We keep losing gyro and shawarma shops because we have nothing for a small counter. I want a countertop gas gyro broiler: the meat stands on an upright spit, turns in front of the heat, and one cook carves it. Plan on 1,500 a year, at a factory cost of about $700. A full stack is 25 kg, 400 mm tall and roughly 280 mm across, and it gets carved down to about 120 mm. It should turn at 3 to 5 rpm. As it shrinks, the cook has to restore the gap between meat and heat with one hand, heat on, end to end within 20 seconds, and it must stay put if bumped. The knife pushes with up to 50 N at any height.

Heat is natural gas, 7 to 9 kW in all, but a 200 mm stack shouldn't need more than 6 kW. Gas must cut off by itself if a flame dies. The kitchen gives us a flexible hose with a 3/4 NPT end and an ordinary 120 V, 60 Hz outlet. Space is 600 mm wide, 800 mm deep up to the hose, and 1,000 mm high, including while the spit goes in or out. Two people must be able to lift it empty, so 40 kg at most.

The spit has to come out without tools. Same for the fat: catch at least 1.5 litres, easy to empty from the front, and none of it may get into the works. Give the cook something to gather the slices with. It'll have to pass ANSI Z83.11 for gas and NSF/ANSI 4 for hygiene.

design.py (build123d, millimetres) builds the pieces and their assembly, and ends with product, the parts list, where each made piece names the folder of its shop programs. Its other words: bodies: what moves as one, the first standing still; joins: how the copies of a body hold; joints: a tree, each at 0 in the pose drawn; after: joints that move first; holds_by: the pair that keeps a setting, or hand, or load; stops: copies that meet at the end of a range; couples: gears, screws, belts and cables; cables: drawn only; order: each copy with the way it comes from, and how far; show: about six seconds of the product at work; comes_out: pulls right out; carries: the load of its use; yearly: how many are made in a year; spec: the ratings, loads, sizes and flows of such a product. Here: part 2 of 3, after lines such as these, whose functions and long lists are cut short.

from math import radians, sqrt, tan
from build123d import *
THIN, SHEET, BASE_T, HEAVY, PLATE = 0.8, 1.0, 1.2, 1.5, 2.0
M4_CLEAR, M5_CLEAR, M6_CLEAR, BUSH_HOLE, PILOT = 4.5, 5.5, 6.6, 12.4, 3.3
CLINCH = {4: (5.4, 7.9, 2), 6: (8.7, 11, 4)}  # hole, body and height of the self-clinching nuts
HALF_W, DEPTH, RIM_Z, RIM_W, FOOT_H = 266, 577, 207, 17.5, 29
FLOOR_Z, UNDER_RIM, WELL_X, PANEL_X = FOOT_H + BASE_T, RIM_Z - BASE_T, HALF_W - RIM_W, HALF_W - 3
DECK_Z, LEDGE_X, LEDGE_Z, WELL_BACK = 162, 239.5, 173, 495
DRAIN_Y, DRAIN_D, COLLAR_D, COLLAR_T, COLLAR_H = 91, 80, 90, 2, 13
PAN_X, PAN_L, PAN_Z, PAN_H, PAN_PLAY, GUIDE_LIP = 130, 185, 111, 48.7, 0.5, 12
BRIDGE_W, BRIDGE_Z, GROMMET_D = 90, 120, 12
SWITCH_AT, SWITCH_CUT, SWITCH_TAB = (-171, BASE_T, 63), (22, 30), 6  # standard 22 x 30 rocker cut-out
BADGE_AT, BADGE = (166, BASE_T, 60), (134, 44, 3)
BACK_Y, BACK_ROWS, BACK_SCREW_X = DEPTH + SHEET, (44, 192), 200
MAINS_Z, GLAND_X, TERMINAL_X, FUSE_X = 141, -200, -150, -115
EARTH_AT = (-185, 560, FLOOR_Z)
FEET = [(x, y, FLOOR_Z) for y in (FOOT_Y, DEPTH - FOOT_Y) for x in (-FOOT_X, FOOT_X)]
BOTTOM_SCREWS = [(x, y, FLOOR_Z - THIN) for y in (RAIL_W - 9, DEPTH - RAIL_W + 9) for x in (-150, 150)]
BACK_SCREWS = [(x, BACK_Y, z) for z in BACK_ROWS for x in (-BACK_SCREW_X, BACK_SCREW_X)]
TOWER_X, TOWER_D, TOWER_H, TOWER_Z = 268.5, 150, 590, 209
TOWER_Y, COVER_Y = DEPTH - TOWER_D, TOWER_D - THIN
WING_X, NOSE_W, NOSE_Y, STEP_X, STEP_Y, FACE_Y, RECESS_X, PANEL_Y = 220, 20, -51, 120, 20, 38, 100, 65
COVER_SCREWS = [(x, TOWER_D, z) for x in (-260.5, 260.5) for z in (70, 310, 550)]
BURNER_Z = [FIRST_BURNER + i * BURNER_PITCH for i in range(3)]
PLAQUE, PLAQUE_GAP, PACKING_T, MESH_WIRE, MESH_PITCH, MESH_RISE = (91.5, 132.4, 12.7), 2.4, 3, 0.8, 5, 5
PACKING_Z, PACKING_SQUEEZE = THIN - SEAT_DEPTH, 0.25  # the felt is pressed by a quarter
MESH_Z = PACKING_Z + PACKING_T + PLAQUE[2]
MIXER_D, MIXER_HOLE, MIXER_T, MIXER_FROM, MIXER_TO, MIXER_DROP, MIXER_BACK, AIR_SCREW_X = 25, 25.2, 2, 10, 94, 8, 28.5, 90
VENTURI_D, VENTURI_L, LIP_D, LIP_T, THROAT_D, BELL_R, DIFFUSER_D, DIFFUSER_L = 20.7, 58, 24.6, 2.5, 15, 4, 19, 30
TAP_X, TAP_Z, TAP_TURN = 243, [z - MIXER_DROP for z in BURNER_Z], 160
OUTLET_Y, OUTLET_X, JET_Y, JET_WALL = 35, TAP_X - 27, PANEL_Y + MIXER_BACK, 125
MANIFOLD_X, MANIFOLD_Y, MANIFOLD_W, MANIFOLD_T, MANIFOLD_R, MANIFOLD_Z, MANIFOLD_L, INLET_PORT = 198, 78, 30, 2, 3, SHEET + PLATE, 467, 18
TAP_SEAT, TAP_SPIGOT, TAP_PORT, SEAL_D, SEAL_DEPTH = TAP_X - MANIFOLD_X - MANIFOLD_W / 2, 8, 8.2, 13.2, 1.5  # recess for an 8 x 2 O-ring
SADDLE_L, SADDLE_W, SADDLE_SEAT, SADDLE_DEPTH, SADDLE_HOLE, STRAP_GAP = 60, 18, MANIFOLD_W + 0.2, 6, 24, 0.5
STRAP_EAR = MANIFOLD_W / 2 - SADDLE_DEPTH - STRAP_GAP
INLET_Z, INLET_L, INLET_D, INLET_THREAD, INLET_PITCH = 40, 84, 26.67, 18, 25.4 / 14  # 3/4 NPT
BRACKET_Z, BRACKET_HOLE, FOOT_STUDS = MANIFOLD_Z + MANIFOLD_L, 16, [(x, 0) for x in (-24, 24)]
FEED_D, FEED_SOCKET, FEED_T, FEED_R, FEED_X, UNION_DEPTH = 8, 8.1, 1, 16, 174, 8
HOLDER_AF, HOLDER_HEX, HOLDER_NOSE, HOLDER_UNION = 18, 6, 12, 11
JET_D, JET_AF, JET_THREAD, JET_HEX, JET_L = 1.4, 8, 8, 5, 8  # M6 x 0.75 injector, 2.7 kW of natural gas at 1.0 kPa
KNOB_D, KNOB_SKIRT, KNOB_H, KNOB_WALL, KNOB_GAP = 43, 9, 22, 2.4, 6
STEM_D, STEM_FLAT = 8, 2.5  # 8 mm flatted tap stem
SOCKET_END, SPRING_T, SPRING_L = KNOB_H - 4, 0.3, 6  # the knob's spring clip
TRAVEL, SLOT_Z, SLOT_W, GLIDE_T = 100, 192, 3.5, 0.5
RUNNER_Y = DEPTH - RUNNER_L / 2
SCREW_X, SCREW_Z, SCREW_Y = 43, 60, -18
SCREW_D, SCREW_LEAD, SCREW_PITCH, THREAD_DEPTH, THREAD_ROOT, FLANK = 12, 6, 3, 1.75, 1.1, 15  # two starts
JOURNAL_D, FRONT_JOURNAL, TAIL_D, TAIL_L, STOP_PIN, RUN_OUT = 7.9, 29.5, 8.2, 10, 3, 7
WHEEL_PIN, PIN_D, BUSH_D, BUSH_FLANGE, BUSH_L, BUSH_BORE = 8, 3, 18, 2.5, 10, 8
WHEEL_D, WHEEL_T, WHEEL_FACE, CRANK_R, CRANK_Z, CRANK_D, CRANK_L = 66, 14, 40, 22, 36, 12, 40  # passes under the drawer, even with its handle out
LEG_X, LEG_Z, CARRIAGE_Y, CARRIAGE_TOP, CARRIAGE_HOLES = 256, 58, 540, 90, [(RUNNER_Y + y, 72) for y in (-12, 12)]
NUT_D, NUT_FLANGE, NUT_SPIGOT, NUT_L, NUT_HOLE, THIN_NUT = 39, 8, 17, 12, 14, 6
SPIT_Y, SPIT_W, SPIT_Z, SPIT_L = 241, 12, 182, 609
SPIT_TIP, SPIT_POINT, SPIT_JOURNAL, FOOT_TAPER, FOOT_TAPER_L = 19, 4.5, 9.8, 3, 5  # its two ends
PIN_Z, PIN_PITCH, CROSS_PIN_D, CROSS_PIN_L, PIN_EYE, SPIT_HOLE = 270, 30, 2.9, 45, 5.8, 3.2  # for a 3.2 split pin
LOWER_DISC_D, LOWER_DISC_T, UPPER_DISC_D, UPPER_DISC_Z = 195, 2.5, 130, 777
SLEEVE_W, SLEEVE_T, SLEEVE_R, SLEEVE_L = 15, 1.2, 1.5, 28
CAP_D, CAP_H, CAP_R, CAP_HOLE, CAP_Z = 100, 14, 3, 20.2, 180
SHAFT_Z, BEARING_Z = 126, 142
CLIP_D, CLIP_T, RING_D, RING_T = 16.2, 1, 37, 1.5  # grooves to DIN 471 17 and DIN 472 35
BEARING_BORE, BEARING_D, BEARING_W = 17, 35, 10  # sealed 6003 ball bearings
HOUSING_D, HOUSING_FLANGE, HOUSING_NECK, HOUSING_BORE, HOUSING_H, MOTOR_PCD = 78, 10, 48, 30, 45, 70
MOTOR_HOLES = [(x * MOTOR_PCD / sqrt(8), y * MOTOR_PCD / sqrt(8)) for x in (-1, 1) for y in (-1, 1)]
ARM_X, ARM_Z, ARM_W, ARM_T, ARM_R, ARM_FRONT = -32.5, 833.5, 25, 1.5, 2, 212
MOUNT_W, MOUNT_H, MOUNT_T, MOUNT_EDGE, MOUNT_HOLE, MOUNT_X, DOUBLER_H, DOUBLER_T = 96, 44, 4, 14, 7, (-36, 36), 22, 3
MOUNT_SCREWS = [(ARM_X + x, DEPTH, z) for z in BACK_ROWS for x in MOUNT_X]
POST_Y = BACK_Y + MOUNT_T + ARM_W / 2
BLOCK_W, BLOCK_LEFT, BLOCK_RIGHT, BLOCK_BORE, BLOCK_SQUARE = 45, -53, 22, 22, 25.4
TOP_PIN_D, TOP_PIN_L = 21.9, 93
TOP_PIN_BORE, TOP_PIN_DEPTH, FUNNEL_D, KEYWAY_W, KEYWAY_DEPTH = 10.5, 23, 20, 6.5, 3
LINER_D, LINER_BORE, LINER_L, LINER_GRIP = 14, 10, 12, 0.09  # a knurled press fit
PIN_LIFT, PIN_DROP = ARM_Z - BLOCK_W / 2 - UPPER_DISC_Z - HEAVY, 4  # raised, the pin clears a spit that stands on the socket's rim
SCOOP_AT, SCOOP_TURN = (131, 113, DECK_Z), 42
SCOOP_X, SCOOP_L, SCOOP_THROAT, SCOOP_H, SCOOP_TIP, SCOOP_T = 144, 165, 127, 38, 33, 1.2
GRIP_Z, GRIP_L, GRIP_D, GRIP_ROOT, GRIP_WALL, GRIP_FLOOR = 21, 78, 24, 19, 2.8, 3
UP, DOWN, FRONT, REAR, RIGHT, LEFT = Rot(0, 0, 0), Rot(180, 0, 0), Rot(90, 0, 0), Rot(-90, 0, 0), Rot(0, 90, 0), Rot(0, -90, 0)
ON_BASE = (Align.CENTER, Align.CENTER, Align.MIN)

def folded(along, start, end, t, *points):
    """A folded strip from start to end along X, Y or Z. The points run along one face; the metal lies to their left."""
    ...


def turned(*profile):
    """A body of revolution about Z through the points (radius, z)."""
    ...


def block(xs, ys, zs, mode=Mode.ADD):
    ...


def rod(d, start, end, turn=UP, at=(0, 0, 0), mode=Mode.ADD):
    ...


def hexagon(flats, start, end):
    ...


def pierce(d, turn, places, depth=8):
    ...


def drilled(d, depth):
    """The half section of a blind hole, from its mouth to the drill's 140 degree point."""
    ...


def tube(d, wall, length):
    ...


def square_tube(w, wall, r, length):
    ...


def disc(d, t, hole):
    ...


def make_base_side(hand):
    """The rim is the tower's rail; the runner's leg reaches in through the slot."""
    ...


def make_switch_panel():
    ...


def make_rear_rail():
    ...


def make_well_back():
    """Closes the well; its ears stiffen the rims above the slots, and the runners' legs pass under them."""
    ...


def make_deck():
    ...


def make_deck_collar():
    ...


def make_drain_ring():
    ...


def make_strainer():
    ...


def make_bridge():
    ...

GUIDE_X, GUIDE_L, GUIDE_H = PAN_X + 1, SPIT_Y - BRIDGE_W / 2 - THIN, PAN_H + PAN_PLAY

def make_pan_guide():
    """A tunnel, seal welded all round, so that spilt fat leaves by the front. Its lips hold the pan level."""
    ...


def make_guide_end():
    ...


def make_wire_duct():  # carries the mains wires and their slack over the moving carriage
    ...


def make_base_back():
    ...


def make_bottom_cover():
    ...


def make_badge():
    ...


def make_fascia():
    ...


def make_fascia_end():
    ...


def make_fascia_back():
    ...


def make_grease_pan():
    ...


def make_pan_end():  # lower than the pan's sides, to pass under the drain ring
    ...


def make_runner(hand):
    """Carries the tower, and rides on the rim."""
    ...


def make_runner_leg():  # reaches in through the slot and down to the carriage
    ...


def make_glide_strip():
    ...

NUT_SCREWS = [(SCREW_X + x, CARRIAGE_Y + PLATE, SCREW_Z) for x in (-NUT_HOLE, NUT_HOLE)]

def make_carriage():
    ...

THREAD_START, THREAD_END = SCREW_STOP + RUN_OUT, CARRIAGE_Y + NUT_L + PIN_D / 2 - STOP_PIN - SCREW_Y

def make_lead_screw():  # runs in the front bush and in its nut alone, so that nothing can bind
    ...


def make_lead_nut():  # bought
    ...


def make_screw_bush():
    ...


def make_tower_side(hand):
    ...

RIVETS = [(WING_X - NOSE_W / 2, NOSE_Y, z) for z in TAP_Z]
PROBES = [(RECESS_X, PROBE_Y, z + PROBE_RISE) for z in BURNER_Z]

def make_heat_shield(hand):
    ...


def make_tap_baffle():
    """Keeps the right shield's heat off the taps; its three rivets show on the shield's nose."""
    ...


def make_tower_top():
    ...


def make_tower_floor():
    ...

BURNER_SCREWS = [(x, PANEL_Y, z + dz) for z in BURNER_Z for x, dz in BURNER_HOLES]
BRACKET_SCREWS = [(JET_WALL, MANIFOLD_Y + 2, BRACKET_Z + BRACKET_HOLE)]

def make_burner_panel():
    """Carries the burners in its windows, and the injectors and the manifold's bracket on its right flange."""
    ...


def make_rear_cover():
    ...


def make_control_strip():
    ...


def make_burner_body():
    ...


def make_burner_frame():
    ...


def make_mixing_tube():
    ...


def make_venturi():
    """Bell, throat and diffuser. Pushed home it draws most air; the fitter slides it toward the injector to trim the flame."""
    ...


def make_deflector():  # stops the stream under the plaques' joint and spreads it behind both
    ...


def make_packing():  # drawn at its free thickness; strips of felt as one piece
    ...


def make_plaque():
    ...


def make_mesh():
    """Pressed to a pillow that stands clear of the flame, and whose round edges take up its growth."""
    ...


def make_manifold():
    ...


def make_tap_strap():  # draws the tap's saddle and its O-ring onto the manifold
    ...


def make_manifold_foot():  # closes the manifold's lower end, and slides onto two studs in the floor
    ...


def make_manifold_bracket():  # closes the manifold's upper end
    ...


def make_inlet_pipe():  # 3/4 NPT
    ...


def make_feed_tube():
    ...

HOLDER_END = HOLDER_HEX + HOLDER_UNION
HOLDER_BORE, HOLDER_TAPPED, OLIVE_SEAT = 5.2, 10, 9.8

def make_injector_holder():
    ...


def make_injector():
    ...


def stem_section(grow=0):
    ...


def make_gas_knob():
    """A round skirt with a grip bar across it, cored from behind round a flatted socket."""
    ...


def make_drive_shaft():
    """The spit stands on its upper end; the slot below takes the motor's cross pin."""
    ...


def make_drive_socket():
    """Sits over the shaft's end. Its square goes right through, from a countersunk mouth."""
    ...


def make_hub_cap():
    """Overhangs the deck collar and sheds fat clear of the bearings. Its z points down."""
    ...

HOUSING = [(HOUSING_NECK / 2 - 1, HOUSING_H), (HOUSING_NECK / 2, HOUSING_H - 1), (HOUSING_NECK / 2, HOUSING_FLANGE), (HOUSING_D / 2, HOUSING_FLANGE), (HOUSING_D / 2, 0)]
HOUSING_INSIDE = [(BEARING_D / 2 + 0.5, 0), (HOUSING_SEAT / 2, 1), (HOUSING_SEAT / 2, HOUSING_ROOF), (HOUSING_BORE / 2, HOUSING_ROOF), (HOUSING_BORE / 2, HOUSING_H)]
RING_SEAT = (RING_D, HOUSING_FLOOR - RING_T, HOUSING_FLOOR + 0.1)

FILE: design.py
def make_bearing_housing():
    """Open below: the bearings slide in and stand on a circlip, and a sleeve backs their inner rings while the shaft is pressed in."""
    with BuildPart() as housing:
        add(turned(*HOUSING, *HOUSING_INSIDE))
        rod(*RING_SEAT, mode=Mode.SUBTRACT)
        pierce(4, UP, MOTOR_HOLES, 2 * HOUSING_FLANGE)
    return housing.part


SPIT_TOP = [(1.5, SPIT_L), (SPIT_JOURNAL / 2, SPIT_L - SPIT_POINT), (SPIT_JOURNAL / 2, SPIT_L - SPIT_TIP)]
SPIT_HOLES = [PIN_Z - SPIT_Z - i * PIN_PITCH for i in range(2)]

def make_spit():
    """The tapered foot finds the socket, and turns the spit into line with it."""
    with BuildPart() as spit:
        for z, w in ((0, SPIT_W - 2 * FOOT_TAPER), (FOOT_TAPER_L, SPIT_W)):
            with BuildSketch(Plane.XY.offset(z)):
                Rectangle(w, w)
        loft(ruled=True)
        block((-SPIT_W / 2, SPIT_W / 2), (-SPIT_W / 2, SPIT_W / 2), (FOOT_TAPER_L, SPIT_L - SPIT_TIP))
        add(turned((0, SPIT_L), *SPIT_TOP, (0, SPIT_L - SPIT_TIP)))
        pierce(SPIT_HOLE, RIGHT, [(0, 0, z) for z in SPIT_HOLES], SPIT_W)
    return spit.part


def make_lower_disc():
    with BuildPart() as plate:
        with BuildSketch():
            Circle(LOWER_DISC_D / 2)
            Rectangle(SLEEVE_W - 2 * SLEEVE_T, SLEEVE_W - 2 * SLEEVE_T, mode=Mode.SUBTRACT)
        extrude(amount=LOWER_DISC_T)
    return plate.part


def make_disc_sleeve():
    return square_tube(SLEEVE_W, SLEEVE_T, SLEEVE_R, SLEEVE_L)


def make_upper_disc():
    return disc(UPPER_DISC_D, HEAVY, BLOCK_BORE + 0.1)


TOP_PIN = [(TOP_PIN_D / 2, 0), (TOP_PIN_D / 2, TOP_PIN_L - 1), (TOP_PIN_D / 2 - 1, TOP_PIN_L)]
FUNNEL_L, KEY_Z = (FUNNEL_D - LINER_D) / 2, ARM_Z - UPPER_DISC_Z
TOP_PIN_INSIDE = [(FUNNEL_D / 2, 0), (LINER_D / 2, FUNNEL_L), (LINER_D / 2, FUNNEL_L + LINER_L), (TOP_PIN_BORE / 2, FUNNEL_L + LINER_L)]
KEYWAY = (KEY_Z - PIN_LIFT - 4, KEY_Z + PIN_DROP + 3)  # its upper end meets the M6 keeper screw


def make_socket_pin():
    with BuildPart() as pin:
        add(turned(*drilled(TOP_PIN_BORE, TOP_PIN_DEPTH)[:0:-1], *TOP_PIN_INSIDE[::-1], *TOP_PIN, (0, TOP_PIN_L)))
        with BuildSketch(Plane.XZ.offset(-TOP_PIN_D / 2)), Locations((0, sum(KEYWAY) / 2)):
            SlotOverall(KEYWAY[1] - KEYWAY[0], KEYWAY_W, rotation=90)  # keeps the pin in its block
        extrude(amount=KEYWAY_DEPTH, mode=Mode.SUBTRACT)
    return pin.part


LINER = [(LINER_D / 2 - 0.4, LINER_L), ((LINER_D + LINER_GRIP) / 2, LINER_L - 1), ((LINER_D + LINER_GRIP) / 2, 0)]
LINER_MOUTH = [(LINER_BORE / 2 + 1.6, 0), (LINER_BORE / 2, 1.6)]


def make_spit_bush():
    return turned((LINER_BORE / 2, LINER_L), *LINER, *LINER_MOUTH)


def make_top_block():
    with BuildPart() as top:
        block((BLOCK_LEFT, BLOCK_RIGHT), (-BLOCK_W / 2, BLOCK_W / 2), (-BLOCK_W / 2, BLOCK_W / 2))
        Hole(BLOCK_BORE / 2)
        with Locations((ARM_X, 0, 0)):
            Box(BLOCK_SQUARE, BLOCK_W, BLOCK_SQUARE, mode=Mode.SUBTRACT)
        rod(8, 0, BLOCK_W, FRONT, mode=Mode.SUBTRACT)  # M8, for the star knob
        rod(6, 0, BLOCK_W, REAR, mode=Mode.SUBTRACT)  # M6, for the pin's keeper screw
        rod(8, -ARM_X, -BLOCK_LEFT, LEFT, mode=Mode.SUBTRACT)  # M8, for the set screw
    return top.part


ARM_L, POST_L = POST_Y - ARM_FRONT - HEAVY, ARM_Z - FLOOR_Z


def mitred_tube(length):
    with BuildPart() as bar:
        add(square_tube(ARM_W, ARM_T, ARM_R, length + ARM_W))
        split(bisect_by=Plane((0, 0, length), z_dir=(0, 1, -1)))
    return bar.part


def make_arm():
    return mitred_tube(ARM_L)


def make_arm_post():
    return mitred_tube(POST_L)


def mount_plate(low, high, t, hole):
    with BuildPart() as plate:
        with BuildSketch():
            with Locations((0, (low + high) / 2)):
                RectangleRounded(MOUNT_W, high - low, 3)
            with Locations(*[(x, 0) for x in MOUNT_X]):
                Circle(hole / 2, mode=Mode.SUBTRACT)
        extrude(amount=t)
    return plate.part


def make_post_plate():  # the play in its holes sets the top block over the hub
    return mount_plate(-MOUNT_EDGE, MOUNT_H - MOUNT_EDGE, MOUNT_T, MOUNT_HOLE)


def make_post_doubler():  # backs a lip of the base right up to its bend, and holds the post's nuts
    return mount_plate(-DOUBLER_H / 2, DOUBLER_H / 2, DOUBLER_T, CLINCH[6][0])


def make_arm_cap():
    with BuildPart() as cap:
        with BuildSketch():
            RectangleRounded(ARM_W, ARM_W, ARM_R)
        extrude(amount=HEAVY)
    return cap.part


# ---- Scoop
def make_scoop():
    x = SCOOP_X - 2 * SCOOP_T
    with BuildPart() as scoop:
        add(folded("Y", 2 * SCOOP_T, SCOOP_L, SCOOP_T, (-SCOOP_X, SCOOP_H), (-SCOOP_X, 0), (SCOOP_X, 0), (SCOOP_X, SCOOP_H)))
        with BuildSketch(Plane.YZ) as wall:
            Polygon((0, 0), (SCOOP_L, 0), (SCOOP_L, SCOOP_TIP), (2 * SCOOP_T, SCOOP_H), (0, SCOOP_H), align=None)
            fillet(wall.vertices().sort_by_distance((SCOOP_L, SCOOP_TIP))[0], 12)
        extrude(amount=SCOOP_X, both=True, mode=Mode.INTERSECT)
        add(folded("X", -x, x, SCOOP_T, (0, SCOOP_H), (0, 0), (10, 0)))
        with BuildSketch():
            with BuildLine():
                mouth = ThreePointArc((3 - x, SCOOP_L), (0, SCOOP_THROAT), (x - 3, SCOOP_L))
                Line(mouth @ 1, mouth @ 0)
            make_face()
        extrude(amount=SCOOP_T, both=True, mode=Mode.SUBTRACT)
        pierce(M6_CLEAR, FRONT, [(0, 0, GRIP_Z)])
    return scoop.part


GRIP = [(GRIP_ROOT / 2, 0), (GRIP_D / 2 - 0.8, 14), (GRIP_D / 2 + 0.4, GRIP_L)]


def make_scoop_grip():
    inside = [(r - GRIP_WALL, max(z, GRIP_FLOOR)) for r, z in GRIP]  # cored
    return turned((M6_CLEAR / 2, 0), *GRIP, *inside[::-1], (M6_CLEAR / 2 + 0.1, GRIP_FLOOR))


# ---- Bought parts
def make_screw(d, length, head, height, domed=True):
    with BuildPart() as screw:
        rod(head, 0, height)
        fillet(screw.edges().sort_by(Axis.Z)[-1], height * (0.8 if domed else 0.1))
        with BuildSketch(Plane.XY.offset(height)):
            RegularPolygon(0.35 * d, 6)
        extrude(amount=-height / 2, mode=Mode.SUBTRACT)
        rod(d, -length, 0)
    return screw.part


def make_nut(d, flats, height):
    with BuildPart() as nut:
        hexagon(flats, 0, height)
        Hole(d / 2)
    return nut.part


def make_dome_nut():
    with BuildPart() as nut:
        rod(9.5, 0, 12)
        fillet(nut.edges().sort_by(Axis.Z)[-1], 4.5)
        hexagon(10, 0, 4.8)
        rod(6, 0, 7.2, mode=Mode.SUBTRACT)
    return nut.part


def make_union_nut():  # its olive is left out
    with BuildPart() as nut:
        hexagon(14, -8, 5)
        Hole(FEED_D / 2)
        rod(12, -8, 0, mode=Mode.SUBTRACT)
    return nut.part


def make_clinch_nut(d):
    hole, body, height = CLINCH[d]
    return turned((d / 2, -0.9), (hole / 2, -0.9), (hole / 2, 0), (body / 2, 0), (body / 2, height), (d / 2, height))


def make_pin(d, start, end):
    return turned((0, start), (d / 2, start), (d / 2, end), (0, end))


def make_rivet():
    return turned((0, 1.8), (1.7, 1.3), (2.6, 0), (1.5, 0), (1.5, -2), (2.6, -2), (1.7, -3.3), (0, -3.8))


def make_circlip(d, t, hole):  # its lugs are left out
    with BuildPart() as clip:
        add(disc(d, t, hole))
        block((0, d), (-3, 3), (0, t), Mode.SUBTRACT)
    return clip.part


def make_split_pin():
    """The tips of its legs are sprung apart, wider than the hole."""
    with BuildPart() as pin:
        rod(CROSS_PIN_D, 0, CROSS_PIN_L - 8)
        with Locations(Pos(0, 0, -1.5) * RIGHT):
            Torus((PIN_EYE - CROSS_PIN_D / 2) / 2, CROSS_PIN_D / 4)
        for side in (0, 180):
            with Locations(Pos(0, 0, CROSS_PIN_L - 9) * Rot(0, 0, side) * Rot(-4, 0, 0)):
                Cylinder(CROSS_PIN_D / 2 - 0.1, 9, arc_size=180, align=None)
    return pin.part


def make_grip_plug():
    r, bore = GRIP[-1][0], GRIP[-1][0] - GRIP_WALL
    with BuildPart() as plug:
        add(turned((0, 3), (r, 3), (r, 0), (bore + 0.02, 0), (bore - 0.13, -8), (bore - 1.5, -8), (bore - 1.5, 0), (0, 0)))  # its ribs are left out
        fillet(plug.edges().sort_by(Axis.Z)[-1], 2)
    return plug.part


def make_foot():
    return turned((0, 8), (3, 8), (3, 0), (21, 0), (13, 2 - FOOT_H), (11, -FOOT_H), (0, -FOOT_H))


def star(d, lobes, hub_from, face):
    """The body of a star knob: a hub, and a lobed head 13 thick."""
    with BuildPart() as knob:
        with BuildSketch(Plane.XY.offset(face)) as head:
            Circle(d / 2)
            with PolarLocations(d / 2 + 24 / lobes, lobes):
                Circle(50 / lobes, mode=Mode.SUBTRACT)
            fillet(head.vertices(), 2.5)
        extrude(amount=-13)
        fillet(knob.edges().group_by(Axis.Z)[-1], 1.5)
        rod(18, hub_from, face - 13)
    return knob.part


def make_clamp_knob():
    with BuildPart() as knob:
        add(star(38, 7, 17, 62))  # the long hub keeps fingers off the hot block
        rod(8, 0, 17)
    return knob.part


def make_handwheel():
    """A groove across its face takes the folded crank handle, and is open at the rim for a fingertip."""
    groove = CRANK_D / 2 + 0.5
    with BuildPart() as wheel:
        rod(WHEEL_D, WHEEL_FACE - WHEEL_T, WHEEL_FACE)
        fillet(wheel.edges().group_by(Axis.Z)[-1], 1.5)
        rod(18, 1.5, WHEEL_FACE - WHEEL_T)
        block((-groove, groove), (-WHEEL_D, CRANK_R + groove), (CRANK_Z - groove, WHEEL_FACE + 1), Mode.SUBTRACT)
        rod(3.1, -10, 10, RIGHT, (0, CRANK_R, CRANK_Z), Mode.SUBTRACT)
        rod(8, 0, 1 - SCREW_Y, mode=Mode.SUBTRACT)
        pierce(3, RIGHT, [(0, 0, -SCREW_Y - WHEEL_PIN)], 20)
    return wheel.part


def make_crank_handle():  # with its pivot pin; its detent is left out
    r = CRANK_D / 2
    with BuildPart() as handle:
        add(turned((0, -5), (3, -5), (5, -3), (5, 6), (r, CRANK_L - 4), (r - 1.5, CRANK_L), (0, CRANK_L)))
        rod(3, -10, 10, RIGHT)
    return handle.part

def sector(r, start, end, first, angle, mode=Mode.ADD):
    with Locations(Pos(0, 0, start) * Rot(0, 0, first)):
        Cylinder(r, end - start, arc_size=angle, align=None, mode=mode)


def make_tap_body():  # magnet valve and push rod left out
    """Its saddle straddles the manifold, which sets the stem square; a spigot enters the port through an O-ring."""
    inlet, outlet, cheeks = (0, 0, -MANIFOLD_Y), (0, 0, -OUTLET_Y), TAP_SEAT + SADDLE_DEPTH
    with BuildPart() as tap:
        with Locations(Pos(inlet) * LEFT * Pos(0, 0, TAP_SEAT)):
            with Locations((0, 0, -4)):
                Box(SADDLE_L, SADDLE_W, SADDLE_DEPTH + 4, align=ON_BASE)
            Box(SADDLE_SEAT, SADDLE_W, SADDLE_DEPTH, align=ON_BASE, mode=Mode.SUBTRACT)
        pierce(4, LEFT, [(-TAP_SEAT, 0, z - MANIFOLD_Y) for z in (-SADDLE_HOLE, SADDLE_HOLE)], 2 * SADDLE_DEPTH)
        rod(20, -90, -5)
        rod(11, -98, -90)
        rod(14, 0, TAP_SEAT, LEFT, inlet)
        rod(SEAL_D, TAP_SEAT - SEAL_DEPTH, TAP_SEAT, LEFT, inlet, Mode.SUBTRACT)
        rod(TAP_SPIGOT, 0, TAP_SEAT + 3, LEFT, inlet)
        rod(12, 0, TAP_X - OUTLET_X, LEFT, outlet)
        rod(12.04, -50, -10, mode=Mode.SUBTRACT)
        rod(STEM_D + 0.04, -10, 0, mode=Mode.SUBTRACT)
        rod(10, -85, -50, mode=Mode.SUBTRACT)
        sector(8, -15, -11, 0, TAP_TURN + 20, Mode.SUBTRACT)
        rod(6, 0, cheeks, LEFT, inlet, Mode.SUBTRACT)
        rod(5, 0, TAP_X - OUTLET_X, LEFT, outlet, Mode.SUBTRACT)
        rod(FEED_SOCKET, TAP_X - OUTLET_X - UNION_DEPTH, TAP_X - OUTLET_X, LEFT, outlet, Mode.SUBTRACT)
    return tap.part


def make_tap_plug():
    """The wide port meets the outlet at 90 degrees; as it closes, a groove from the low-flame port keeps the flame at 70%."""
    with BuildPart() as plug:
        rod(12, -50, -10)
        rod(STEM_D, -10, KNOB_GAP - 1)
        with BuildSketch():
            stem_section()
        extrude(amount=KNOB_GAP + SOCKET_END)
        sector(7.8, -14.8, -11.2, 0, 20)
        rod(6, -50, 4 - OUTLET_Y, mode=Mode.SUBTRACT)
        for d, turn in ((4, 90), (1.4, TAP_TURN)):
            rod(d, 0, 7, Rot(0, 0, -turn) * LEFT, (0, 0, -OUTLET_Y), Mode.SUBTRACT)
        with BuildSketch(Plane.XZ.rotated((0, 0, 172 - TAP_TURN))), Locations((5.5, -OUTLET_Y)):
            Rectangle(2, 3)
        revolve(axis=Axis.Z, revolution_arc=50, mode=Mode.SUBTRACT)
    return plug.part

def make_knob_spring():  # a split sleeve in the knob's socket, which grips the stem
    with BuildPart() as sleeve:
        with BuildSketch(Plane.XY.offset(SOCKET_END)):
            stem_section(SPRING_T)
            with BuildSketch(mode=Mode.SUBTRACT):
                stem_section()
            with Locations((-STEM_D / 2, 0)):
                Rectangle(2, 1, mode=Mode.SUBTRACT)
        extrude(amount=-SPRING_L)
    return sleeve.part


def make_thermocouple():
    with BuildPart() as probe:
        add(turned((0, 18), (1.2, 18), (2, 15), (2, 6), (3, 6), (3, -12), (0, -12)))
        hexagon(10, -SHEET - 4, -SHEET)
    return probe.part


def make_regulator():
    with BuildPart() as regulator:
        hexagon(34, 0, 70)
        rod(56, 14, 26, REAR, (0, 0, 35))
        rod(22, 0, 50, REAR, (0, 0, 35))
        rod(14, 0, 22, LEFT, (0, 0, 24))  # plugged 1/8 NPT tapping on the outlet side, for a gauge on the manifold's pressure
        rod(16, 0, 70, mode=Mode.SUBTRACT)
        for start in (0, 54):
            rod(INLET_D, start, start + 16, mode=Mode.SUBTRACT)
    return regulator.part


def make_motor():
    with BuildPart() as motor:
        block((-30, 30), (-30, 30), (-3, 0))
        rod(59, -65, -3)
        block((-36, -28), (-10, 10), (-58, -42))
        pierce(M4_CLEAR, UP, MOTOR_HOLES)
        rod(8.1, -6, 0, mode=Mode.SUBTRACT)
        rod(20.1, -10.1, -5.9, mode=Mode.SUBTRACT)
    return motor.part


def make_motor_shaft():
    with BuildPart() as shaft:
        rod(20, -10, -6)
        rod(8, -6, 16)
        rod(3, -8, 8, RIGHT, (0, 0, 11))
    return shaft.part


def make_switch_body():
    w, h = SWITCH_CUT[0] / 2 - 0.1, SWITCH_CUT[1] / 2 - 0.1
    with BuildPart() as switch:
        for size, height in (((32, 40, 4), 4), ((26, 33, 5), 10)):
            with BuildSketch():
                RectangleRounded(*size)
            extrude(amount=height, taper=4)
        block((-w, w), (-h, h), (-22, 0))
        with BuildSketch(Plane.YZ):
            Polygon((-h - 0.6, -BASE_T), (-h, -9), (h, -9), (h + 0.6, -BASE_T), align=None)  # snap wings
        extrude(amount=4, both=True)
        with Locations((0, 0, -26)), GridLocations(2 * SWITCH_TAB, 2 * SWITCH_TAB, 2, 2):
            Box(6.3, 0.8, 8)
        block((-8.2, 8.2), (-12.5, 12.5), (2, 10), Mode.SUBTRACT)
        rod(2.1, -10, 10, RIGHT, (0, 0, 7), Mode.SUBTRACT)
    return switch.part


def make_switch_rocker():
    with BuildPart() as rocker:
        with BuildSketch(Plane.YZ):
            Polygon((-11, 5), (11, 5), (11, 14), (0, 11.5), (-11, 11), align=None)
        extrude(amount=8, both=True)
        fillet(rocker.edges().filter_by(Axis.Z), 3)
        rod(2, -10, 10, RIGHT, (0, 0, 7))
    return rocker.part


def make_gland():
    with BuildPart() as gland:
        add(turned((0, -8), (8, -8), (8, 0), (7.6, 0), (7.6, 5.5), (10.6, 5.5), (10.6, 19), (7.6, 25), (0, 25)))
        hexagon(19, 0, 3.5)
        Hole(4)
    return gland.part


def make_fuse_holder():
    return turned((0, 12), (8, 12), (8, 0), (6, 0), (6, -12), (5, -12), (5, -32), (0, -32))


def make_terminal_block():
    with BuildPart() as terminals:
        Box(20, 30, 13, align=ON_BASE)
        Hole(M4_CLEAR / 2)
    return terminals.part


def make_grommet():
    r = GROMMET_D / 2
    return turned((3, -2), (r + 2, -2), (r + 2, 0), (r, 0), (r, HEAVY), (r + 2, HEAVY), (r + 2, HEAVY + 2), (3, HEAVY + 2))


def make_ring_terminal():
    with BuildPart() as lug:
        add(disc(9, 0.8, 4.3))
        block((-16, -4), (-2, 2), (0, 0.8))
        rod(4, 9, 16, LEFT, (0, 0, 2))
    return lug.part


def make_plug():  # NEMA 5-15
    with BuildPart() as plug:
        Box(26, 36, 24, align=ON_BASE)
        fillet(plug.edges().filter_by(Axis.Y), 5)
        for x in (-6.35, 6.35):
            block((x - 0.75, x + 0.75), (18, 34), (14, 20.3))
        rod(4.8, 18, 38, REAR, (0, 0, 5.3))
    return plug.part


def at(turn, places, frame=Pos()):
    return [frame * Pos(*place) * turn for place in places]


TOWER, AXIS, SCREW = Pos(0, TOWER_Y, TOWER_Z), Pos(0, SPIT_Y, 0), Pos(SCREW_X, 0, SCREW_Z)
SCOOP = Pos(SCOOP_AT) * Rot(0, 0, SCOOP_TURN)
BURNERS = at(FRONT, [(0, PANEL_Y, z) for z in BURNER_Z], TOWER)
TAPS = at(FRONT, [(TAP_X, 0, z) for z in TAP_Z], TOWER)
JETS = at(RIGHT, [(JET_WALL, JET_Y, z) for z in TAP_Z], TOWER)
LEG_HOLES = [Pos(hand * LEG_X, y, z) * turn for hand, turn in ((-1, LEFT), (1, RIGHT)) for y, z in CARRIAGE_HOLES]
BUSH = SCREW * Pos(0, BASE_T, 0) * REAR
MIXERS = [burner * Pos(0, -MIXER_DROP, -MIXER_BACK) * RIGHT for burner in BURNERS]
STRAPS = at(UP, [(MANIFOLD_X, MANIFOLD_Y, z) for z in TAP_Z], TOWER)
STUDS = at(UP, FOOT_STUDS, TOWER * Pos(MANIFOLD_X, MANIFOLD_Y, 0))
SLEEVE_Z = PIN_Z + CROSS_PIN_D - SPIT_HOLE / 2
PLUG_AT = (GLAND_X, DEPTH + 190, 0)

if __name__ == "__main__":
    def lift(z, turn=UP):
        return Pos(0, 0, z) * turn

    def each(places, piece, shift=Pos()):
        return [place * shift * piece for place in places]

    m4_screw, base_screw, m6_screw = make_screw(4, 8, 7.6, 2.2), make_screw(4.2, 9.5, 8, 3.4), make_screw(6, 14, 10, 6, False)
    m4_nut, m12_nut, m4_clinch, m6_clinch = make_nut(4, 7, 3.2), make_nut(12, 18, THIN_NUT), make_clinch_nut(4), make_clinch_nut(6)
    spring_pin = tube(PIN_D, 0.6, 16)
    bearings = [AXIS * lift(BEARING_Z + i * BEARING_W) for i in range(2)]
    assembly = Compound(children=[
        Pos() * make_deck(),  # Deck-1
        AXIS * lift(DECK_Z) * make_deck_collar(),  # Deck collar-1
        Pos(0, DRAIN_Y, DECK_Z - 2 * SHEET) * make_drain_ring(),  # Drain ring-1
        Pos(0, DRAIN_Y, DECK_Z - SHEET) * make_strainer(),  # Strainer-1
        Pos() * make_base_side(-1),  # Left base side-1
        Pos() * make_base_side(1),  # Right base side-1
        Pos() * make_switch_panel(),  # Switch panel-1
        Pos() * make_rear_rail(),  # Rear rail-1
        Pos() * make_well_back(),  # Well back-1
        AXIS * lift(BRIDGE_Z) * make_bridge(),  # Bridge-1
        *each(at(REAR, [(TERMINAL_X, SPIT_Y + y, MAINS_Z) for y in (-BRIDGE_W / 2, BRIDGE_W / 2 - HEAVY)]), make_grommet()),  # Grommet
        lift(PAN_Z) * make_pan_guide(),  # Pan guide-1
        Pos(0, GUIDE_L, PAN_Z) * make_guide_end(),  # Guide end-1
        Pos() * make_wire_duct(),  # Wire duct-1
        Pos() * make_base_back(),  # Base back-1
        Pos() * make_bottom_cover(),  # Bottom cover-1
        *each(at(REAR, BACK_SCREWS) + at(DOWN, BOTTOM_SCREWS), base_screw),  # Base screw
        *each(at(UP, FEET), m6_clinch, lift(BASE_T)),  # Foot nut
        *each(at(UP, FEET), make_foot(), lift(-BASE_T)),  # Foot
        Pos(BADGE_AT) * FRONT * make_badge(),  # Badge-1
        Pos() * make_fascia(),  # Fascia-1
        *each([Pos(-HALF_W, 0, 0), Pos(HALF_W - SHEET, 0, 0)], make_fascia_end()),  # Fascia end
        Pos() * make_fascia_back(),  # Fascia back-1
        lift(PAN_Z) * make_grease_pan(),  # Grease pan-1
        Pos(0, PAN_L, PAN_Z) * make_pan_end(),  # Pan end-1
        SCREW * Pos(0, SCREW_Y, 0) * REAR * make_lead_screw(),  # Lead screw-1
        SCREW * FRONT * make_handwheel(),  # Handwheel-1
        SCREW * Pos(0, -CRANK_Z, CRANK_R) * DOWN * make_crank_handle(),  # Crank handle-1
        SCREW * Pos(0, SCREW_Y + WHEEL_PIN, 0) * RIGHT * lift(-8) * spring_pin,  # Wheel pin-1
        SCREW * Pos(0, SCREW_Y + THREAD_END + STOP_PIN, 0) * RIGHT * lift(-8) * spring_pin,  # Stop pin-1
        BUSH * make_screw_bush(),  # Screw bush-1
        BUSH * lift(BASE_T) * m12_nut,  # Bush nut-1
        SCREW * Pos(0, CARRIAGE_Y, 0) * REAR * make_lead_nut(),  # Lead nut-1
        Pos() * make_carriage(),  # Carriage-1
        *each(at(REAR, NUT_SCREWS) + [hole * lift(-PLATE, DOWN) for hole in LEG_HOLES], m4_screw),  # Carriage screw
        *each(LEG_HOLES, m4_clinch, lift(HEAVY)),  # Runner nut
        Pos() * make_runner(-1),  # Left runner-1
        Pos() * make_runner(1),  # Right runner-1
        *each([Pos(0, RUNNER_Y, 0) * Rot(0, 0, a) for a in (180, 0)], make_runner_leg()),  # Runner leg
        *each(at(UP, [(hand * (HALF_W - RIM_W / 2), RUNNER_Y, RIM_Z) for hand in (-1, 1)]), make_glide_strip()),  # Glide strip
        TOWER * make_tower_floor(),  # Tower floor-1
        TOWER * lift(TOWER_H) * make_tower_top(),  # Tower top-1
        TOWER * make_tower_side(-1),  # Left tower side-1
        TOWER * make_tower_side(1),  # Right tower side-1
        TOWER * make_heat_shield(-1),  # Left heat shield-1
        TOWER * make_heat_shield(1),  # Right heat shield-1
        TOWER * make_tap_baffle(),  # Tap baffle-1
        *each(at(FRONT, RIVETS, TOWER), make_rivet()),  # Baffle rivet
        TOWER * make_burner_panel(),  # Burner panel-1
        *each(at(REAR, BURNER_SCREWS, TOWER) + at(LEFT, BRACKET_SCREWS, TOWER), m4_clinch, lift(SHEET)),  # Panel nut
        TOWER * make_rear_cover(),  # Rear cover-1
        *each(at(REAR, COVER_SCREWS, TOWER), m4_clinch, lift(-THIN - SHEET, DOWN)),  # Cover nut
        *each(at(REAR, COVER_SCREWS, TOWER), m4_screw),  # Cover screw
        TOWER * make_control_strip(),  # Control strip-1
        *each(BURNERS, make_burner_body()),  # Burner body
        *each(BURNERS, make_deflector(), Pos(0, -MIXER_DROP, 0)),  # Deflector
        *each(MIXERS, make_mixing_tube(), lift(MIXER_FROM)),  # Mixing tube
        *each(MIXERS, make_venturi(), lift(MIXER_TO)),  # Venturi
        *each(MIXERS, make_pin(4, -4, 0), lift(AIR_SCREW_X, RIGHT) * lift(VENTURI_D / 2 + 4)),  # Air screw
        *each(BURNERS, make_packing(), lift(PACKING_Z)),  # Packing
        *each([b * Pos(hand * (PLAQUE[0] + PLAQUE_GAP) / 2, 0, 0) for b in BURNERS for hand in (-1, 1)], make_plaque(), lift(PACKING_Z + PACKING_T)),  # Ceramic plaque
        *each(BURNERS, make_mesh(), lift(MESH_Z)),  # Mesh guard
        *each(BURNERS, make_burner_frame()),  # Burner frame
        *each(at(FRONT, BURNER_SCREWS, TOWER), m4_screw, lift(2 * THIN)),  # Burner screw
        *each(at(LEFT, PROBES, TOWER), make_thermocouple()),  # Thermocouple
        *each(at(LEFT, PROBES, TOWER), make_nut(6, 10, 3)),  # Thermocouple nut
        TOWER * Pos(MANIFOLD_X, MANIFOLD_Y, MANIFOLD_Z) * make_manifold(),  # Manifold-1
        *each(STRAPS, Torus(TAP_SPIGOT / 2 + 1, 1), Pos((MANIFOLD_W + SEAL_DEPTH) / 2, 0, 0) * RIGHT),  # Tap seal
        *each(STRAPS, make_tap_strap()),  # Tap strap
        *each([strap * Pos(STRAP_EAR - HEAVY, y, 0) * LEFT for strap in STRAPS for y in (-SADDLE_HOLE, SADDLE_HOLE)], m4_screw),  # Strap screw
        TOWER * Pos(0, MANIFOLD_Y, BRACKET_Z) * make_manifold_bracket(),  # Manifold bracket-1
        TOWER * Pos(BRACKET_SCREWS[0]) * RIGHT * lift(HEAVY) * m4_screw,  # Manifold screw-1
        TOWER * Pos(MANIFOLD_X, MANIFOLD_Y, SHEET) * make_manifold_foot(),  # Manifold foot-1
        *each(STUDS, make_pin(4, 0, 10)),  # Manifold stud
        *each(STUDS, m4_nut, lift(MANIFOLD_Z)),  # Manifold nut
        TOWER * Pos(MANIFOLD_X, MANIFOLD_Y + MANIFOLD_W / 2, INLET_Z) * REAR * make_inlet_pipe(),  # Inlet pipe-1
        TOWER * Pos(MANIFOLD_X, MANIFOLD_Y + MANIFOLD_W / 2, INLET_Z) * REAR * lift(INLET_L - 14, Rot(0, 0, 180)) * make_regulator(),  # Regulator-1
        *each(TAPS, make_tap_body()),  # Gas tap
        *each(TAPS, make_tap_plug()),  # Tap plug
        *each(TAPS, make_gas_knob(), lift(KNOB_GAP)),  # Gas knob
        *each(TAPS, make_knob_spring(), lift(KNOB_GAP)),  # Knob spring
        *each([TOWER * lift(z) for z in TAP_Z], make_feed_tube()),  # Feed tube
        *each(at(LEFT, [(OUTLET_X, OUTLET_Y, z) for z in TAP_Z], TOWER) + [jet * lift(HOLDER_END) for jet in JETS], make_union_nut()),  # Union nut
        *each(JETS, make_injector_holder()),  # Injector holder
        *each(JETS, m12_nut, lift(-SHEET, DOWN)),  # Holder nut
        *each(JETS, make_injector(), lift(-HOLDER_NOSE, DOWN)),  # Injector
        AXIS * lift(BRIDGE_Z + HEAVY) * make_bearing_housing(),  # Bearing housing-1
        AXIS * lift(BEARING_Z - RING_T) * make_circlip(RING_D, RING_T, 30.2),  # Housing circlip-1
        *each(bearings, tube(BEARING_D, 5.85, BEARING_W)),  # Bearing outer ring
        *each(bearings, disc(22.8, BEARING_W, BEARING_BORE)),  # Bearing inner ring

        AXIS * lift(SHAFT_Z) * make_drive_shaft(),  # Drive shaft-1
        AXIS * lift(CAP_Z) * make_drive_socket(),  # Drive socket-1
        AXIS * lift(BEARING_Z - CLIP_T) * make_circlip(20.8, CLIP_T, CLIP_D),  # Circlip-1
        AXIS * lift(CAP_Z, DOWN) * make_hub_cap(),  # Hub cap-1
        AXIS * lift(BRIDGE_Z) * make_motor(),  # Gear motor-1
        AXIS * lift(BRIDGE_Z) * make_motor_shaft(),  # Motor shaft-1
        *each(at(DOWN, MOTOR_HOLES, AXIS * lift(BRIDGE_Z - 3)), make_screw(4, 12, 7, 4, False)),  # Motor screw, thread lock
        AXIS * lift(SPIT_Z) * make_spit(),  # Spit-1
        AXIS * Pos(CROSS_PIN_L - 16, 0, SLEEVE_Z - CROSS_PIN_D / 2) * LEFT * make_split_pin(),  # Cross pin-1
        AXIS * lift(SLEEVE_Z) * make_disc_sleeve(),  # Disc sleeve-1
        AXIS * lift(SLEEVE_Z + SLEEVE_L) * make_lower_disc(),  # Lower disc-1
        AXIS * lift(UPPER_DISC_Z) * make_upper_disc(),  # Upper disc-1
        AXIS * lift(UPPER_DISC_Z) * make_socket_pin(),  # Socket pin-1
        AXIS * lift(UPPER_DISC_Z + FUNNEL_L) * make_spit_bush(),  # Spit bush-1
        AXIS * lift(ARM_Z) * make_top_block(),  # Top block-1
        AXIS * lift(ARM_Z, REAR) * lift(BLOCK_W / 2) * m6_screw,  # Keeper screw-1
        AXIS * lift(ARM_Z, FRONT) * lift(TOP_PIN_D / 2) * make_clamp_knob(),  # Clamp knob-1

        AXIS * Pos(ARM_X - ARM_W / 2 - 8, 0, ARM_Z) * LEFT * make_pin(8, -8, 0),  # Block set screw-1
        Pos(ARM_X, ARM_FRONT + HEAVY, ARM_Z) * REAR * Rot(0, 0, 180) * make_arm(),  # Arm-1
        Pos(ARM_X, ARM_FRONT, ARM_Z) * REAR * make_arm_cap(),  # Arm cap-1
        Pos(ARM_X, POST_Y, FLOOR_Z) * make_arm_post(),  # Arm post-1
        *each([Pos(ARM_X, BACK_Y + y, z) * turn for z, y, turn in zip(BACK_ROWS, (MOUNT_T, 0), (FRONT, REAR))], make_post_plate()),  # Post plate
        *each(at(FRONT, [(ARM_X, DEPTH - BASE_T, z) for z in BACK_ROWS]), make_post_doubler()),  # Post doubler
        *each(at(REAR, MOUNT_SCREWS), m6_screw, lift(SHEET + MOUNT_T)),  # Post screw
        *each(at(REAR, MOUNT_SCREWS), m6_clinch, lift(-BASE_T - DOUBLER_T, DOWN)),  # Post nut
        SCOOP * make_scoop(),  # Scoop-1
        SCOOP * lift(GRIP_Z, FRONT) * make_scoop_grip(),  # Scoop grip-1
        SCOOP * lift(GRIP_Z, FRONT) * lift(GRIP_FLOOR) * make_screw(6, 10, 10, 6, False),  # Grip screw, thread lock-1
        SCOOP * lift(GRIP_Z, FRONT) * lift(GRIP_L) * make_grip_plug(),  # Grip plug-1
        SCOOP * lift(GRIP_Z, REAR) * lift(SCOOP_T) * make_dome_nut(),  # Grip nut-1
        Pos(SWITCH_AT) * FRONT * make_switch_body(),  # Switch-1
        Pos(SWITCH_AT) * FRONT * make_switch_rocker(),  # Switch rocker-1
        Pos(GLAND_X, BACK_Y, MAINS_Z) * REAR * make_gland(),  # Cord gland-1
        Pos(GLAND_X, DEPTH, MAINS_Z) * FRONT * make_nut(16, 24, 8),  # Gland nut-1
        Pos(FUSE_X, BACK_Y, MAINS_Z) * REAR * make_fuse_holder(),  # Fuse holder-1
        Pos(FUSE_X, DEPTH, MAINS_Z) * FRONT * m12_nut,  # Fuse holder nut-1
        Pos(TERMINAL_X, DEPTH, MAINS_Z) * FRONT * make_terminal_block(),  # Terminal block-1
        Pos(TERMINAL_X, BACK_Y, MAINS_Z) * FRONT * make_pin(4, 0, 20),  # Terminal stud-1
        Pos(TERMINAL_X, DEPTH - 13, MAINS_Z) * FRONT * m4_nut,  # Terminal nut-1
        Pos(EARTH_AT) * make_pin(4, 0, 10),  # Earth stud-1
        Pos(EARTH_AT) * lift(BASE_T) * make_ring_terminal(),  # Earth lug-1
        Pos(EARTH_AT) * lift(BASE_T + 0.8) * disc(8, 0.5, 4.3),  # Earth washer-1
        Pos(EARTH_AT) * lift(BASE_T + 1.3) * m4_nut,  # Earth nut-1
        Pos(PLUG_AT) * make_plug(),  # Mains plug-1
    ])


# ---- The product
def copies(name, *numbers):
    """All copies up to one number, or those from the first to the second."""
    first, last = (1, *numbers)[-2:] if numbers else (1, 1)
    return [f"{name}-{n}" for n in range(first, last + 1)]


def one(*names):
    return [f"{name}-1" for name in names]


def made(material, finish, *names, **more):
    return {name: {"folder": name.lower().replace(" ", "_"), "material": material, "finish": finish, **more} for name in names}


def bought(what, finish, *names, **more):
    return {name: {"bought": what, "finish": finish, **more} for name in names}


def thread(male, d, pitch, start, end):
    ends = [p if isinstance(p, tuple) else (0, 0, p) for p in (start, end)]
    return {"male": male, "d": d, "pitch": pitch, "from": ends[0], "to": ends[1]}


def joined(how, piece, others):
    return [[piece, other, how] for other in others]


def put(names, way=None, travel=30, **more):
    return {"put": [names] if isinstance(names, str) else names, **({"from": way, "travel": travel} if way else {}), **more}


def group(name, *steps):
    return {"group": name, "steps": list(steps)}


def wire(d, colour, body, *points):
    return {"d": d, "finish": colour, "through": [[body, list(p), list(way)] for p, way in points]}


def in_tower(x, y, z):
    return (x, TOWER_Y + y, TOWER_Z + z)


STEEL, BRASS, BLACK = "stainless steel", "brass", "black plastic"
CLINCH_STEEL = "hardened stainless steel A286"  # the grade of clinch nuts and studs that is sold for stainless sheet
X, Y, Z, NX, NY, NZ = (1, 0, 0), (0, 1, 0), (0, 0, 1), (-1, 0, 0), (0, -1, 0), (0, 0, -1)
GRIP_WAY = tuple(Vector(NY).rotate(Axis.Z, SCOOP_TURN))
BURNER_NUMBERS, WIND = (1, 2, 3), TRAVEL / SCREW_LEAD * 360
TAP_NAME, MOTOR_NAME = "saddle-mounted gas safety tap with thermocouple magnet, 8 mm stem", "synchronous gear motor 120 V 60 Hz 26 W, 3 rpm, 8 N m, thermally protected"
SWITCH_NAME = "splash-proof lit two-pole snap-in rocker switch 22 x 30, 250 V 16 A"
WHEEL_NAME = "handwheel 66 with fold-in crank handle and 8 mm steel bush, cross drilled"
LIVE_Z, NEUTRAL_Z, TERMINAL_Y = MAINS_Z + 9, MAINS_Z - 9, DEPTH - 7
CORD_END, MOTOR_Z = (GLAND_X, DEPTH - 8, MAINS_Z), BRIDGE_Z - 50
LIVE_RUN, NEUTRAL_RUN = ([((TERMINAL_X + x, SPIT_Y + y, MAINS_Z), NY) for y in (BRIDGE_W / 2, -BRIDGE_W / 2)] for x in (1.4, -1.4))
LIVE_IN, LIVE_OUT, NEUTRAL_IN, NEUTRAL_OUT = (Vector(SWITCH_AT) + (x, 30, z) for x in (SWITCH_TAB, -SWITCH_TAB) for z in (SWITCH_TAB, -SWITCH_TAB))
SPIT_LIFT = UPPER_DISC_Z + PIN_LIFT + FUNNEL_D / 2 - SPIT_W / sqrt(2) - (SPIT_Z + SPIT_L - SPIT_TIP)

product = {
    "name": "Vertical gas gyro broiler with three burners",
    "yearly": 1500,
    "pieces": {
        **made("stainless steel 430", STEEL, "Left base side", "Right base side", "Switch panel", "Rear rail", "Well back", "Bridge", "Pan guide", "Guide end", "Wire duct", "Post doubler",
               "Base back", "Bottom cover", "Fascia", "Fascia end", "Carriage", "Left runner", "Right runner", "Runner leg", "Tower floor", "Tower top", "Left tower side",
               "Right tower side", "Left heat shield", "Right heat shield", "Tap baffle", "Burner panel", "Rear cover"),
        **made("stainless steel 304", STEEL, "Deck", "Deck collar", "Drain ring", "Strainer", "Fascia back", "Grease pan", "Pan end", "Burner body", "Burner frame", "Mixing tube",
               "Manifold", "Manifold bracket", "Manifold foot", "Inlet pipe", "Deflector", "Tap strap", "Drive shaft", "Drive socket", "Hub cap", "Spit", "Disc sleeve", "Lower disc",
               "Upper disc", "Socket pin", "Arm", "Arm cap", "Arm post", "Post plate", "Scoop"),
        **made("stainless steel 303", STEEL, "Lead screw"),
        **made("brass C360", BRASS, "Injector holder", threads=[thread(False, 6, 0.75, -HOLDER_NOSE, HOLDER_TAPPED - HOLDER_NOSE)]),
        **made("brass C360", BRASS, "Injector", threads=[thread(True, 6, 0.75, -JET_THREAD, 0)]),
        **made("brass C360", BRASS, "Screw bush", threads=[thread(True, 12, 1, 0, BUSH_L)]),
        **made("phosphor bronze", "bronze", "Spit bush", "Glide strip"),
        **made("aluminium 6061-T6", "aluminium", "Bearing housing", "Top block", "Venturi"),
        **made("aluminium 5052-H32", "#c8302a paint", "Control strip"),
        **made("copper", "copper", "Feed tube"),
        **made("PA6-GF30", BLACK, "Gas knob", "Scoop grip"),
        **made("acrylic", BLACK, "Badge"),
        **bought("TAPPING 4.2x9.5", STEEL, "Base screw"),
        **bought("ISO7380 M4x8", STEEL, "Carriage screw", "Burner screw", "Manifold screw", "Strap screw", "Cover screw"),
        **bought("ISO4762 M4x12", STEEL, "Motor screw, thread lock"),
        **bought("ISO4762 M6x10", STEEL, "Grip screw, thread lock"),
        **bought("ISO4762 M6x14", STEEL, "Post screw", "Keeper screw"),
        **bought("ISO4026 M8x8", STEEL, "Block set screw"),
        **bought("ISO4026 M4x4", STEEL, "Air screw"),
        **bought("CLINCH M4", STEEL, "Runner nut", "Panel nut", "Cover nut", material=CLINCH_STEEL),
        **bought("CLINCH M6", STEEL, "Foot nut", "Post nut", material=CLINCH_STEEL),
        **bought("STUD M4x10", STEEL, "Manifold stud", "Earth stud", material=CLINCH_STEEL),
        **bought("STUD M4x20", STEEL, "Terminal stud", material=CLINCH_STEEL),
        **bought("ISO4032 M4", STEEL, "Manifold nut", "Terminal nut", "Earth nut"),
        **bought("ISO4035 M6", STEEL, "Thermocouple nut"),
        **bought("ISO4035 M12x1", STEEL, "Bush nut", "Holder nut", "Fuse holder nut"),
        **bought("ISO4035 M16x1.5", STEEL, "Gland nut"),
        **bought("DIN1587 M6", STEEL, "Grip nut"),
        **bought("coiled spring pin ISO 8750 3 x 16", STEEL, "Wheel pin", "Stop pin", material="stainless spring steel 301", grams=0.5),
        **bought("split pin ISO 1234 3.2 x 45", STEEL, "Cross pin", material="stainless steel 304", grams=2.5),
        **bought("flanged lead screw nut Tr12 x 6 (P3)", BRASS, "Lead nut", material="brass CW617N", grams=85,
                 threads=[thread(False, 4, 0.7, (x, 0, -NUT_FLANGE), (x, 0, 0)) for x in (-NUT_HOLE, NUT_HOLE)]),
        **bought("ribbed end plug for a 19 mm bore", BLACK, "Grip plug", material="PA6", grams=2),
        **bought("ORING 8x2", "black rubber", "Tap seal", material="rubber FKM"),
        **bought("serrated lock washer DIN 6798 A4.3", STEEL, "Earth washer", material="stainless spring steel 301", grams=0.2),
        **bought("rubber grommet for a 12 mm hole, bore 6", "black rubber", "Grommet", material="rubber", grams=1),
        **bought("RIVET 3x2", STEEL, "Baffle rivet"),
        **bought("BEARING 6003", "steel", "Bearing outer ring", "Bearing inner ring"),  # sealed on both sides
        **bought("circlip DIN 471 17 x 1", STEEL, "Circlip", material="stainless spring steel 301", grams=0.8, flexible=True),
        **bought("circlip DIN 472 35 x 1.5", STEEL, "Housing circlip", material="stainless spring steel 301", grams=3.5, flexible=True),
        **bought("GLAND M16", BLACK, "Cord gland"),
        **bought("rubber foot 42 x 29 with M6 stud", "black rubber", "Foot", material="rubber", grams=36, threads=[thread(True, 6, 1, 0, 8)]),
        **bought("star knob 38 with 32 mm hub and brass-tipped M8 stud", BLACK, "Clamp knob", material="bakelite", grams=35, threads=[thread(True, 8, 1.25, 0, 17)]),
        **bought(WHEEL_NAME, BLACK, "Handwheel", material="bakelite", grams=75),
        **bought(WHEEL_NAME, BLACK, "Crank handle", material="bakelite", grams=8),
        **bought("perforated cordierite burner plaque 92 x 132 x 12.7", "#b9b2a4 paint", "Ceramic plaque", material="ceramic", grams=110),
        **bought("ceramic fibre felt, 4 mm under the plaques and 1 mm round them", "#55524c paint", "Packing", material="ceramic fibre felt", grams=6),
        **bought("burner screen of woven FeCrAl wire for 1200 C, 5 mm pitch, 186 x 134", "steel", "Mesh guard", material="FeCrAl heat-resisting steel", grams=38),
        **bought(TAP_NAME, BRASS, "Gas tap", material="brass CW617N", grams=190, threads=[
            *[thread(False, 4, 0.7, (-TAP_SEAT - SADDLE_DEPTH, 0, z - MANIFOLD_Y), (4 - TAP_SEAT, 0, z - MANIFOLD_Y)) for z in (-SADDLE_HOLE, SADDLE_HOLE)],
            thread(True, 12, 1, (OUTLET_X - TAP_X, 0, -OUTLET_Y), (OUTLET_X - TAP_X + 10, 0, -OUTLET_Y))]),
        **bought(TAP_NAME, BRASS, "Tap plug", material="brass CW617N", grams=35),
        **bought("spring clip for knobs on 8 mm flatted stems", "blackened steel", "Knob spring", material="spring steel", grams=0.4, flexible=True),
        **bought("compression nut M12 x 1 with olive, for 8 mm tube", BRASS, "Union nut", material="brass CW617N", grams=9, threads=[thread(False, 12, 1, -8, 0)]),
        **bought("flame thermocouple M6, 30 mV, with coaxial copper lead", STEEL, "Thermocouple", material="stainless steel 304", grams=8, threads=[thread(True, 6, 1, -SHEET, 6)]),
        **bought("convertible gas regulator 3/4 NPT, 1.0 or 2.5 kPa, with outlet pressure test point", "aluminium", "Regulator", material="aluminium A380", grams=230,  # travels with the tower, on a flexible hose
                 threads=[thread(False, INLET_D, INLET_PITCH, 0, 16), thread(False, INLET_D, INLET_PITCH, 70, 54)]),
        **bought(MOTOR_NAME, "zinc steel", "Gear motor", material="steel", grams=650),
        **bought(MOTOR_NAME, "steel", "Motor shaft", material="steel", grams=20),
        **bought(SWITCH_NAME, BLACK, "Switch", material="PA6 V0", grams=16),
        **bought(SWITCH_NAME, "#17804f plastic", "Switch rocker", material="PC V0", grams=3),
        **bought("panel fuse holder M12 with 5 x 20 fuse, 250 V 1 A", BLACK, "Fuse holder", material="bakelite", grams=9, threads=[thread(True, 12, 1, 0, -12)]),
        **bought("two-way porcelain terminal block 250 V 10 A", "white plastic", "Terminal block", material="ceramic", grams=18),
        **bought("crimp ring terminal M4", "tin", "Earth lug", material="copper", grams=1),
        **bought("mains plug NEMA 5-15 with three-core cord, 125 V", BLACK, "Mains plug", material="PVC", grams=40),
    },
    "bodies": {
        "frame": one("Deck"),
        "drawer": one("Fascia", "Fascia back", "Grease pan", "Pan end") + copies("Fascia end", 2),
        "lead screw": one("Lead screw", "Handwheel", "Wheel pin", "Stop pin"),
        "crank handle": one("Crank handle"),
        "tower": one("Lead nut", "Carriage", "Left runner", "Right runner", "Tower floor", "Tower top", "Left tower side", "Right tower side", "Left heat shield", "Right heat shield",
                     "Tap baffle", "Burner panel", "Rear cover", "Control strip", "Manifold", "Manifold bracket", "Manifold screw", "Manifold foot", "Inlet pipe", "Regulator")
        + [copy for count, names in {
            2: ["Runner leg", "Glide strip", "Manifold stud", "Manifold nut"],
            3: ["Baffle rivet", "Burner body", "Mixing tube", "Packing", "Mesh guard", "Burner frame", "Thermocouple", "Thermocouple nut", "Gas tap", "Feed tube",
                "Injector holder", "Holder nut", "Injector", "Deflector", "Venturi", "Air screw", "Tap seal", "Tap strap"],
            4: ["Runner nut"], 6: ["Carriage screw", "Cover nut", "Cover screw", "Strap screw", "Ceramic plaque", "Union nut"], 12: ["Burner screw"], 13: ["Panel nut"],
        }.items() for name in names for copy in copies(name, count)],
        **{f"knob {n}": [f"Tap plug-{n}", f"Gas knob-{n}", f"Knob spring-{n}"] for n in BURNER_NUMBERS},
        "drive": one("Drive shaft", "Drive socket", "Hub cap", "Circlip", "Motor shaft") + copies("Bearing inner ring", 2),
        "spit": one("Spit", "Cross pin", "Disc sleeve", "Lower disc"),  # the disc lifts off, and its pin goes in either hole
        "top pin": one("Socket pin", "Upper disc", "Spit bush"),
        "clamp knob": one("Clamp knob"),
        "rocker": one("Switch rocker"),
    },
    "joins": [
        # TIG seams, and spot welds where the sheets lap
        *joined("weld", "Deck-1", one("Deck collar", "Drain ring", "Switch panel", "Well back", "Left base side", "Right base side")),
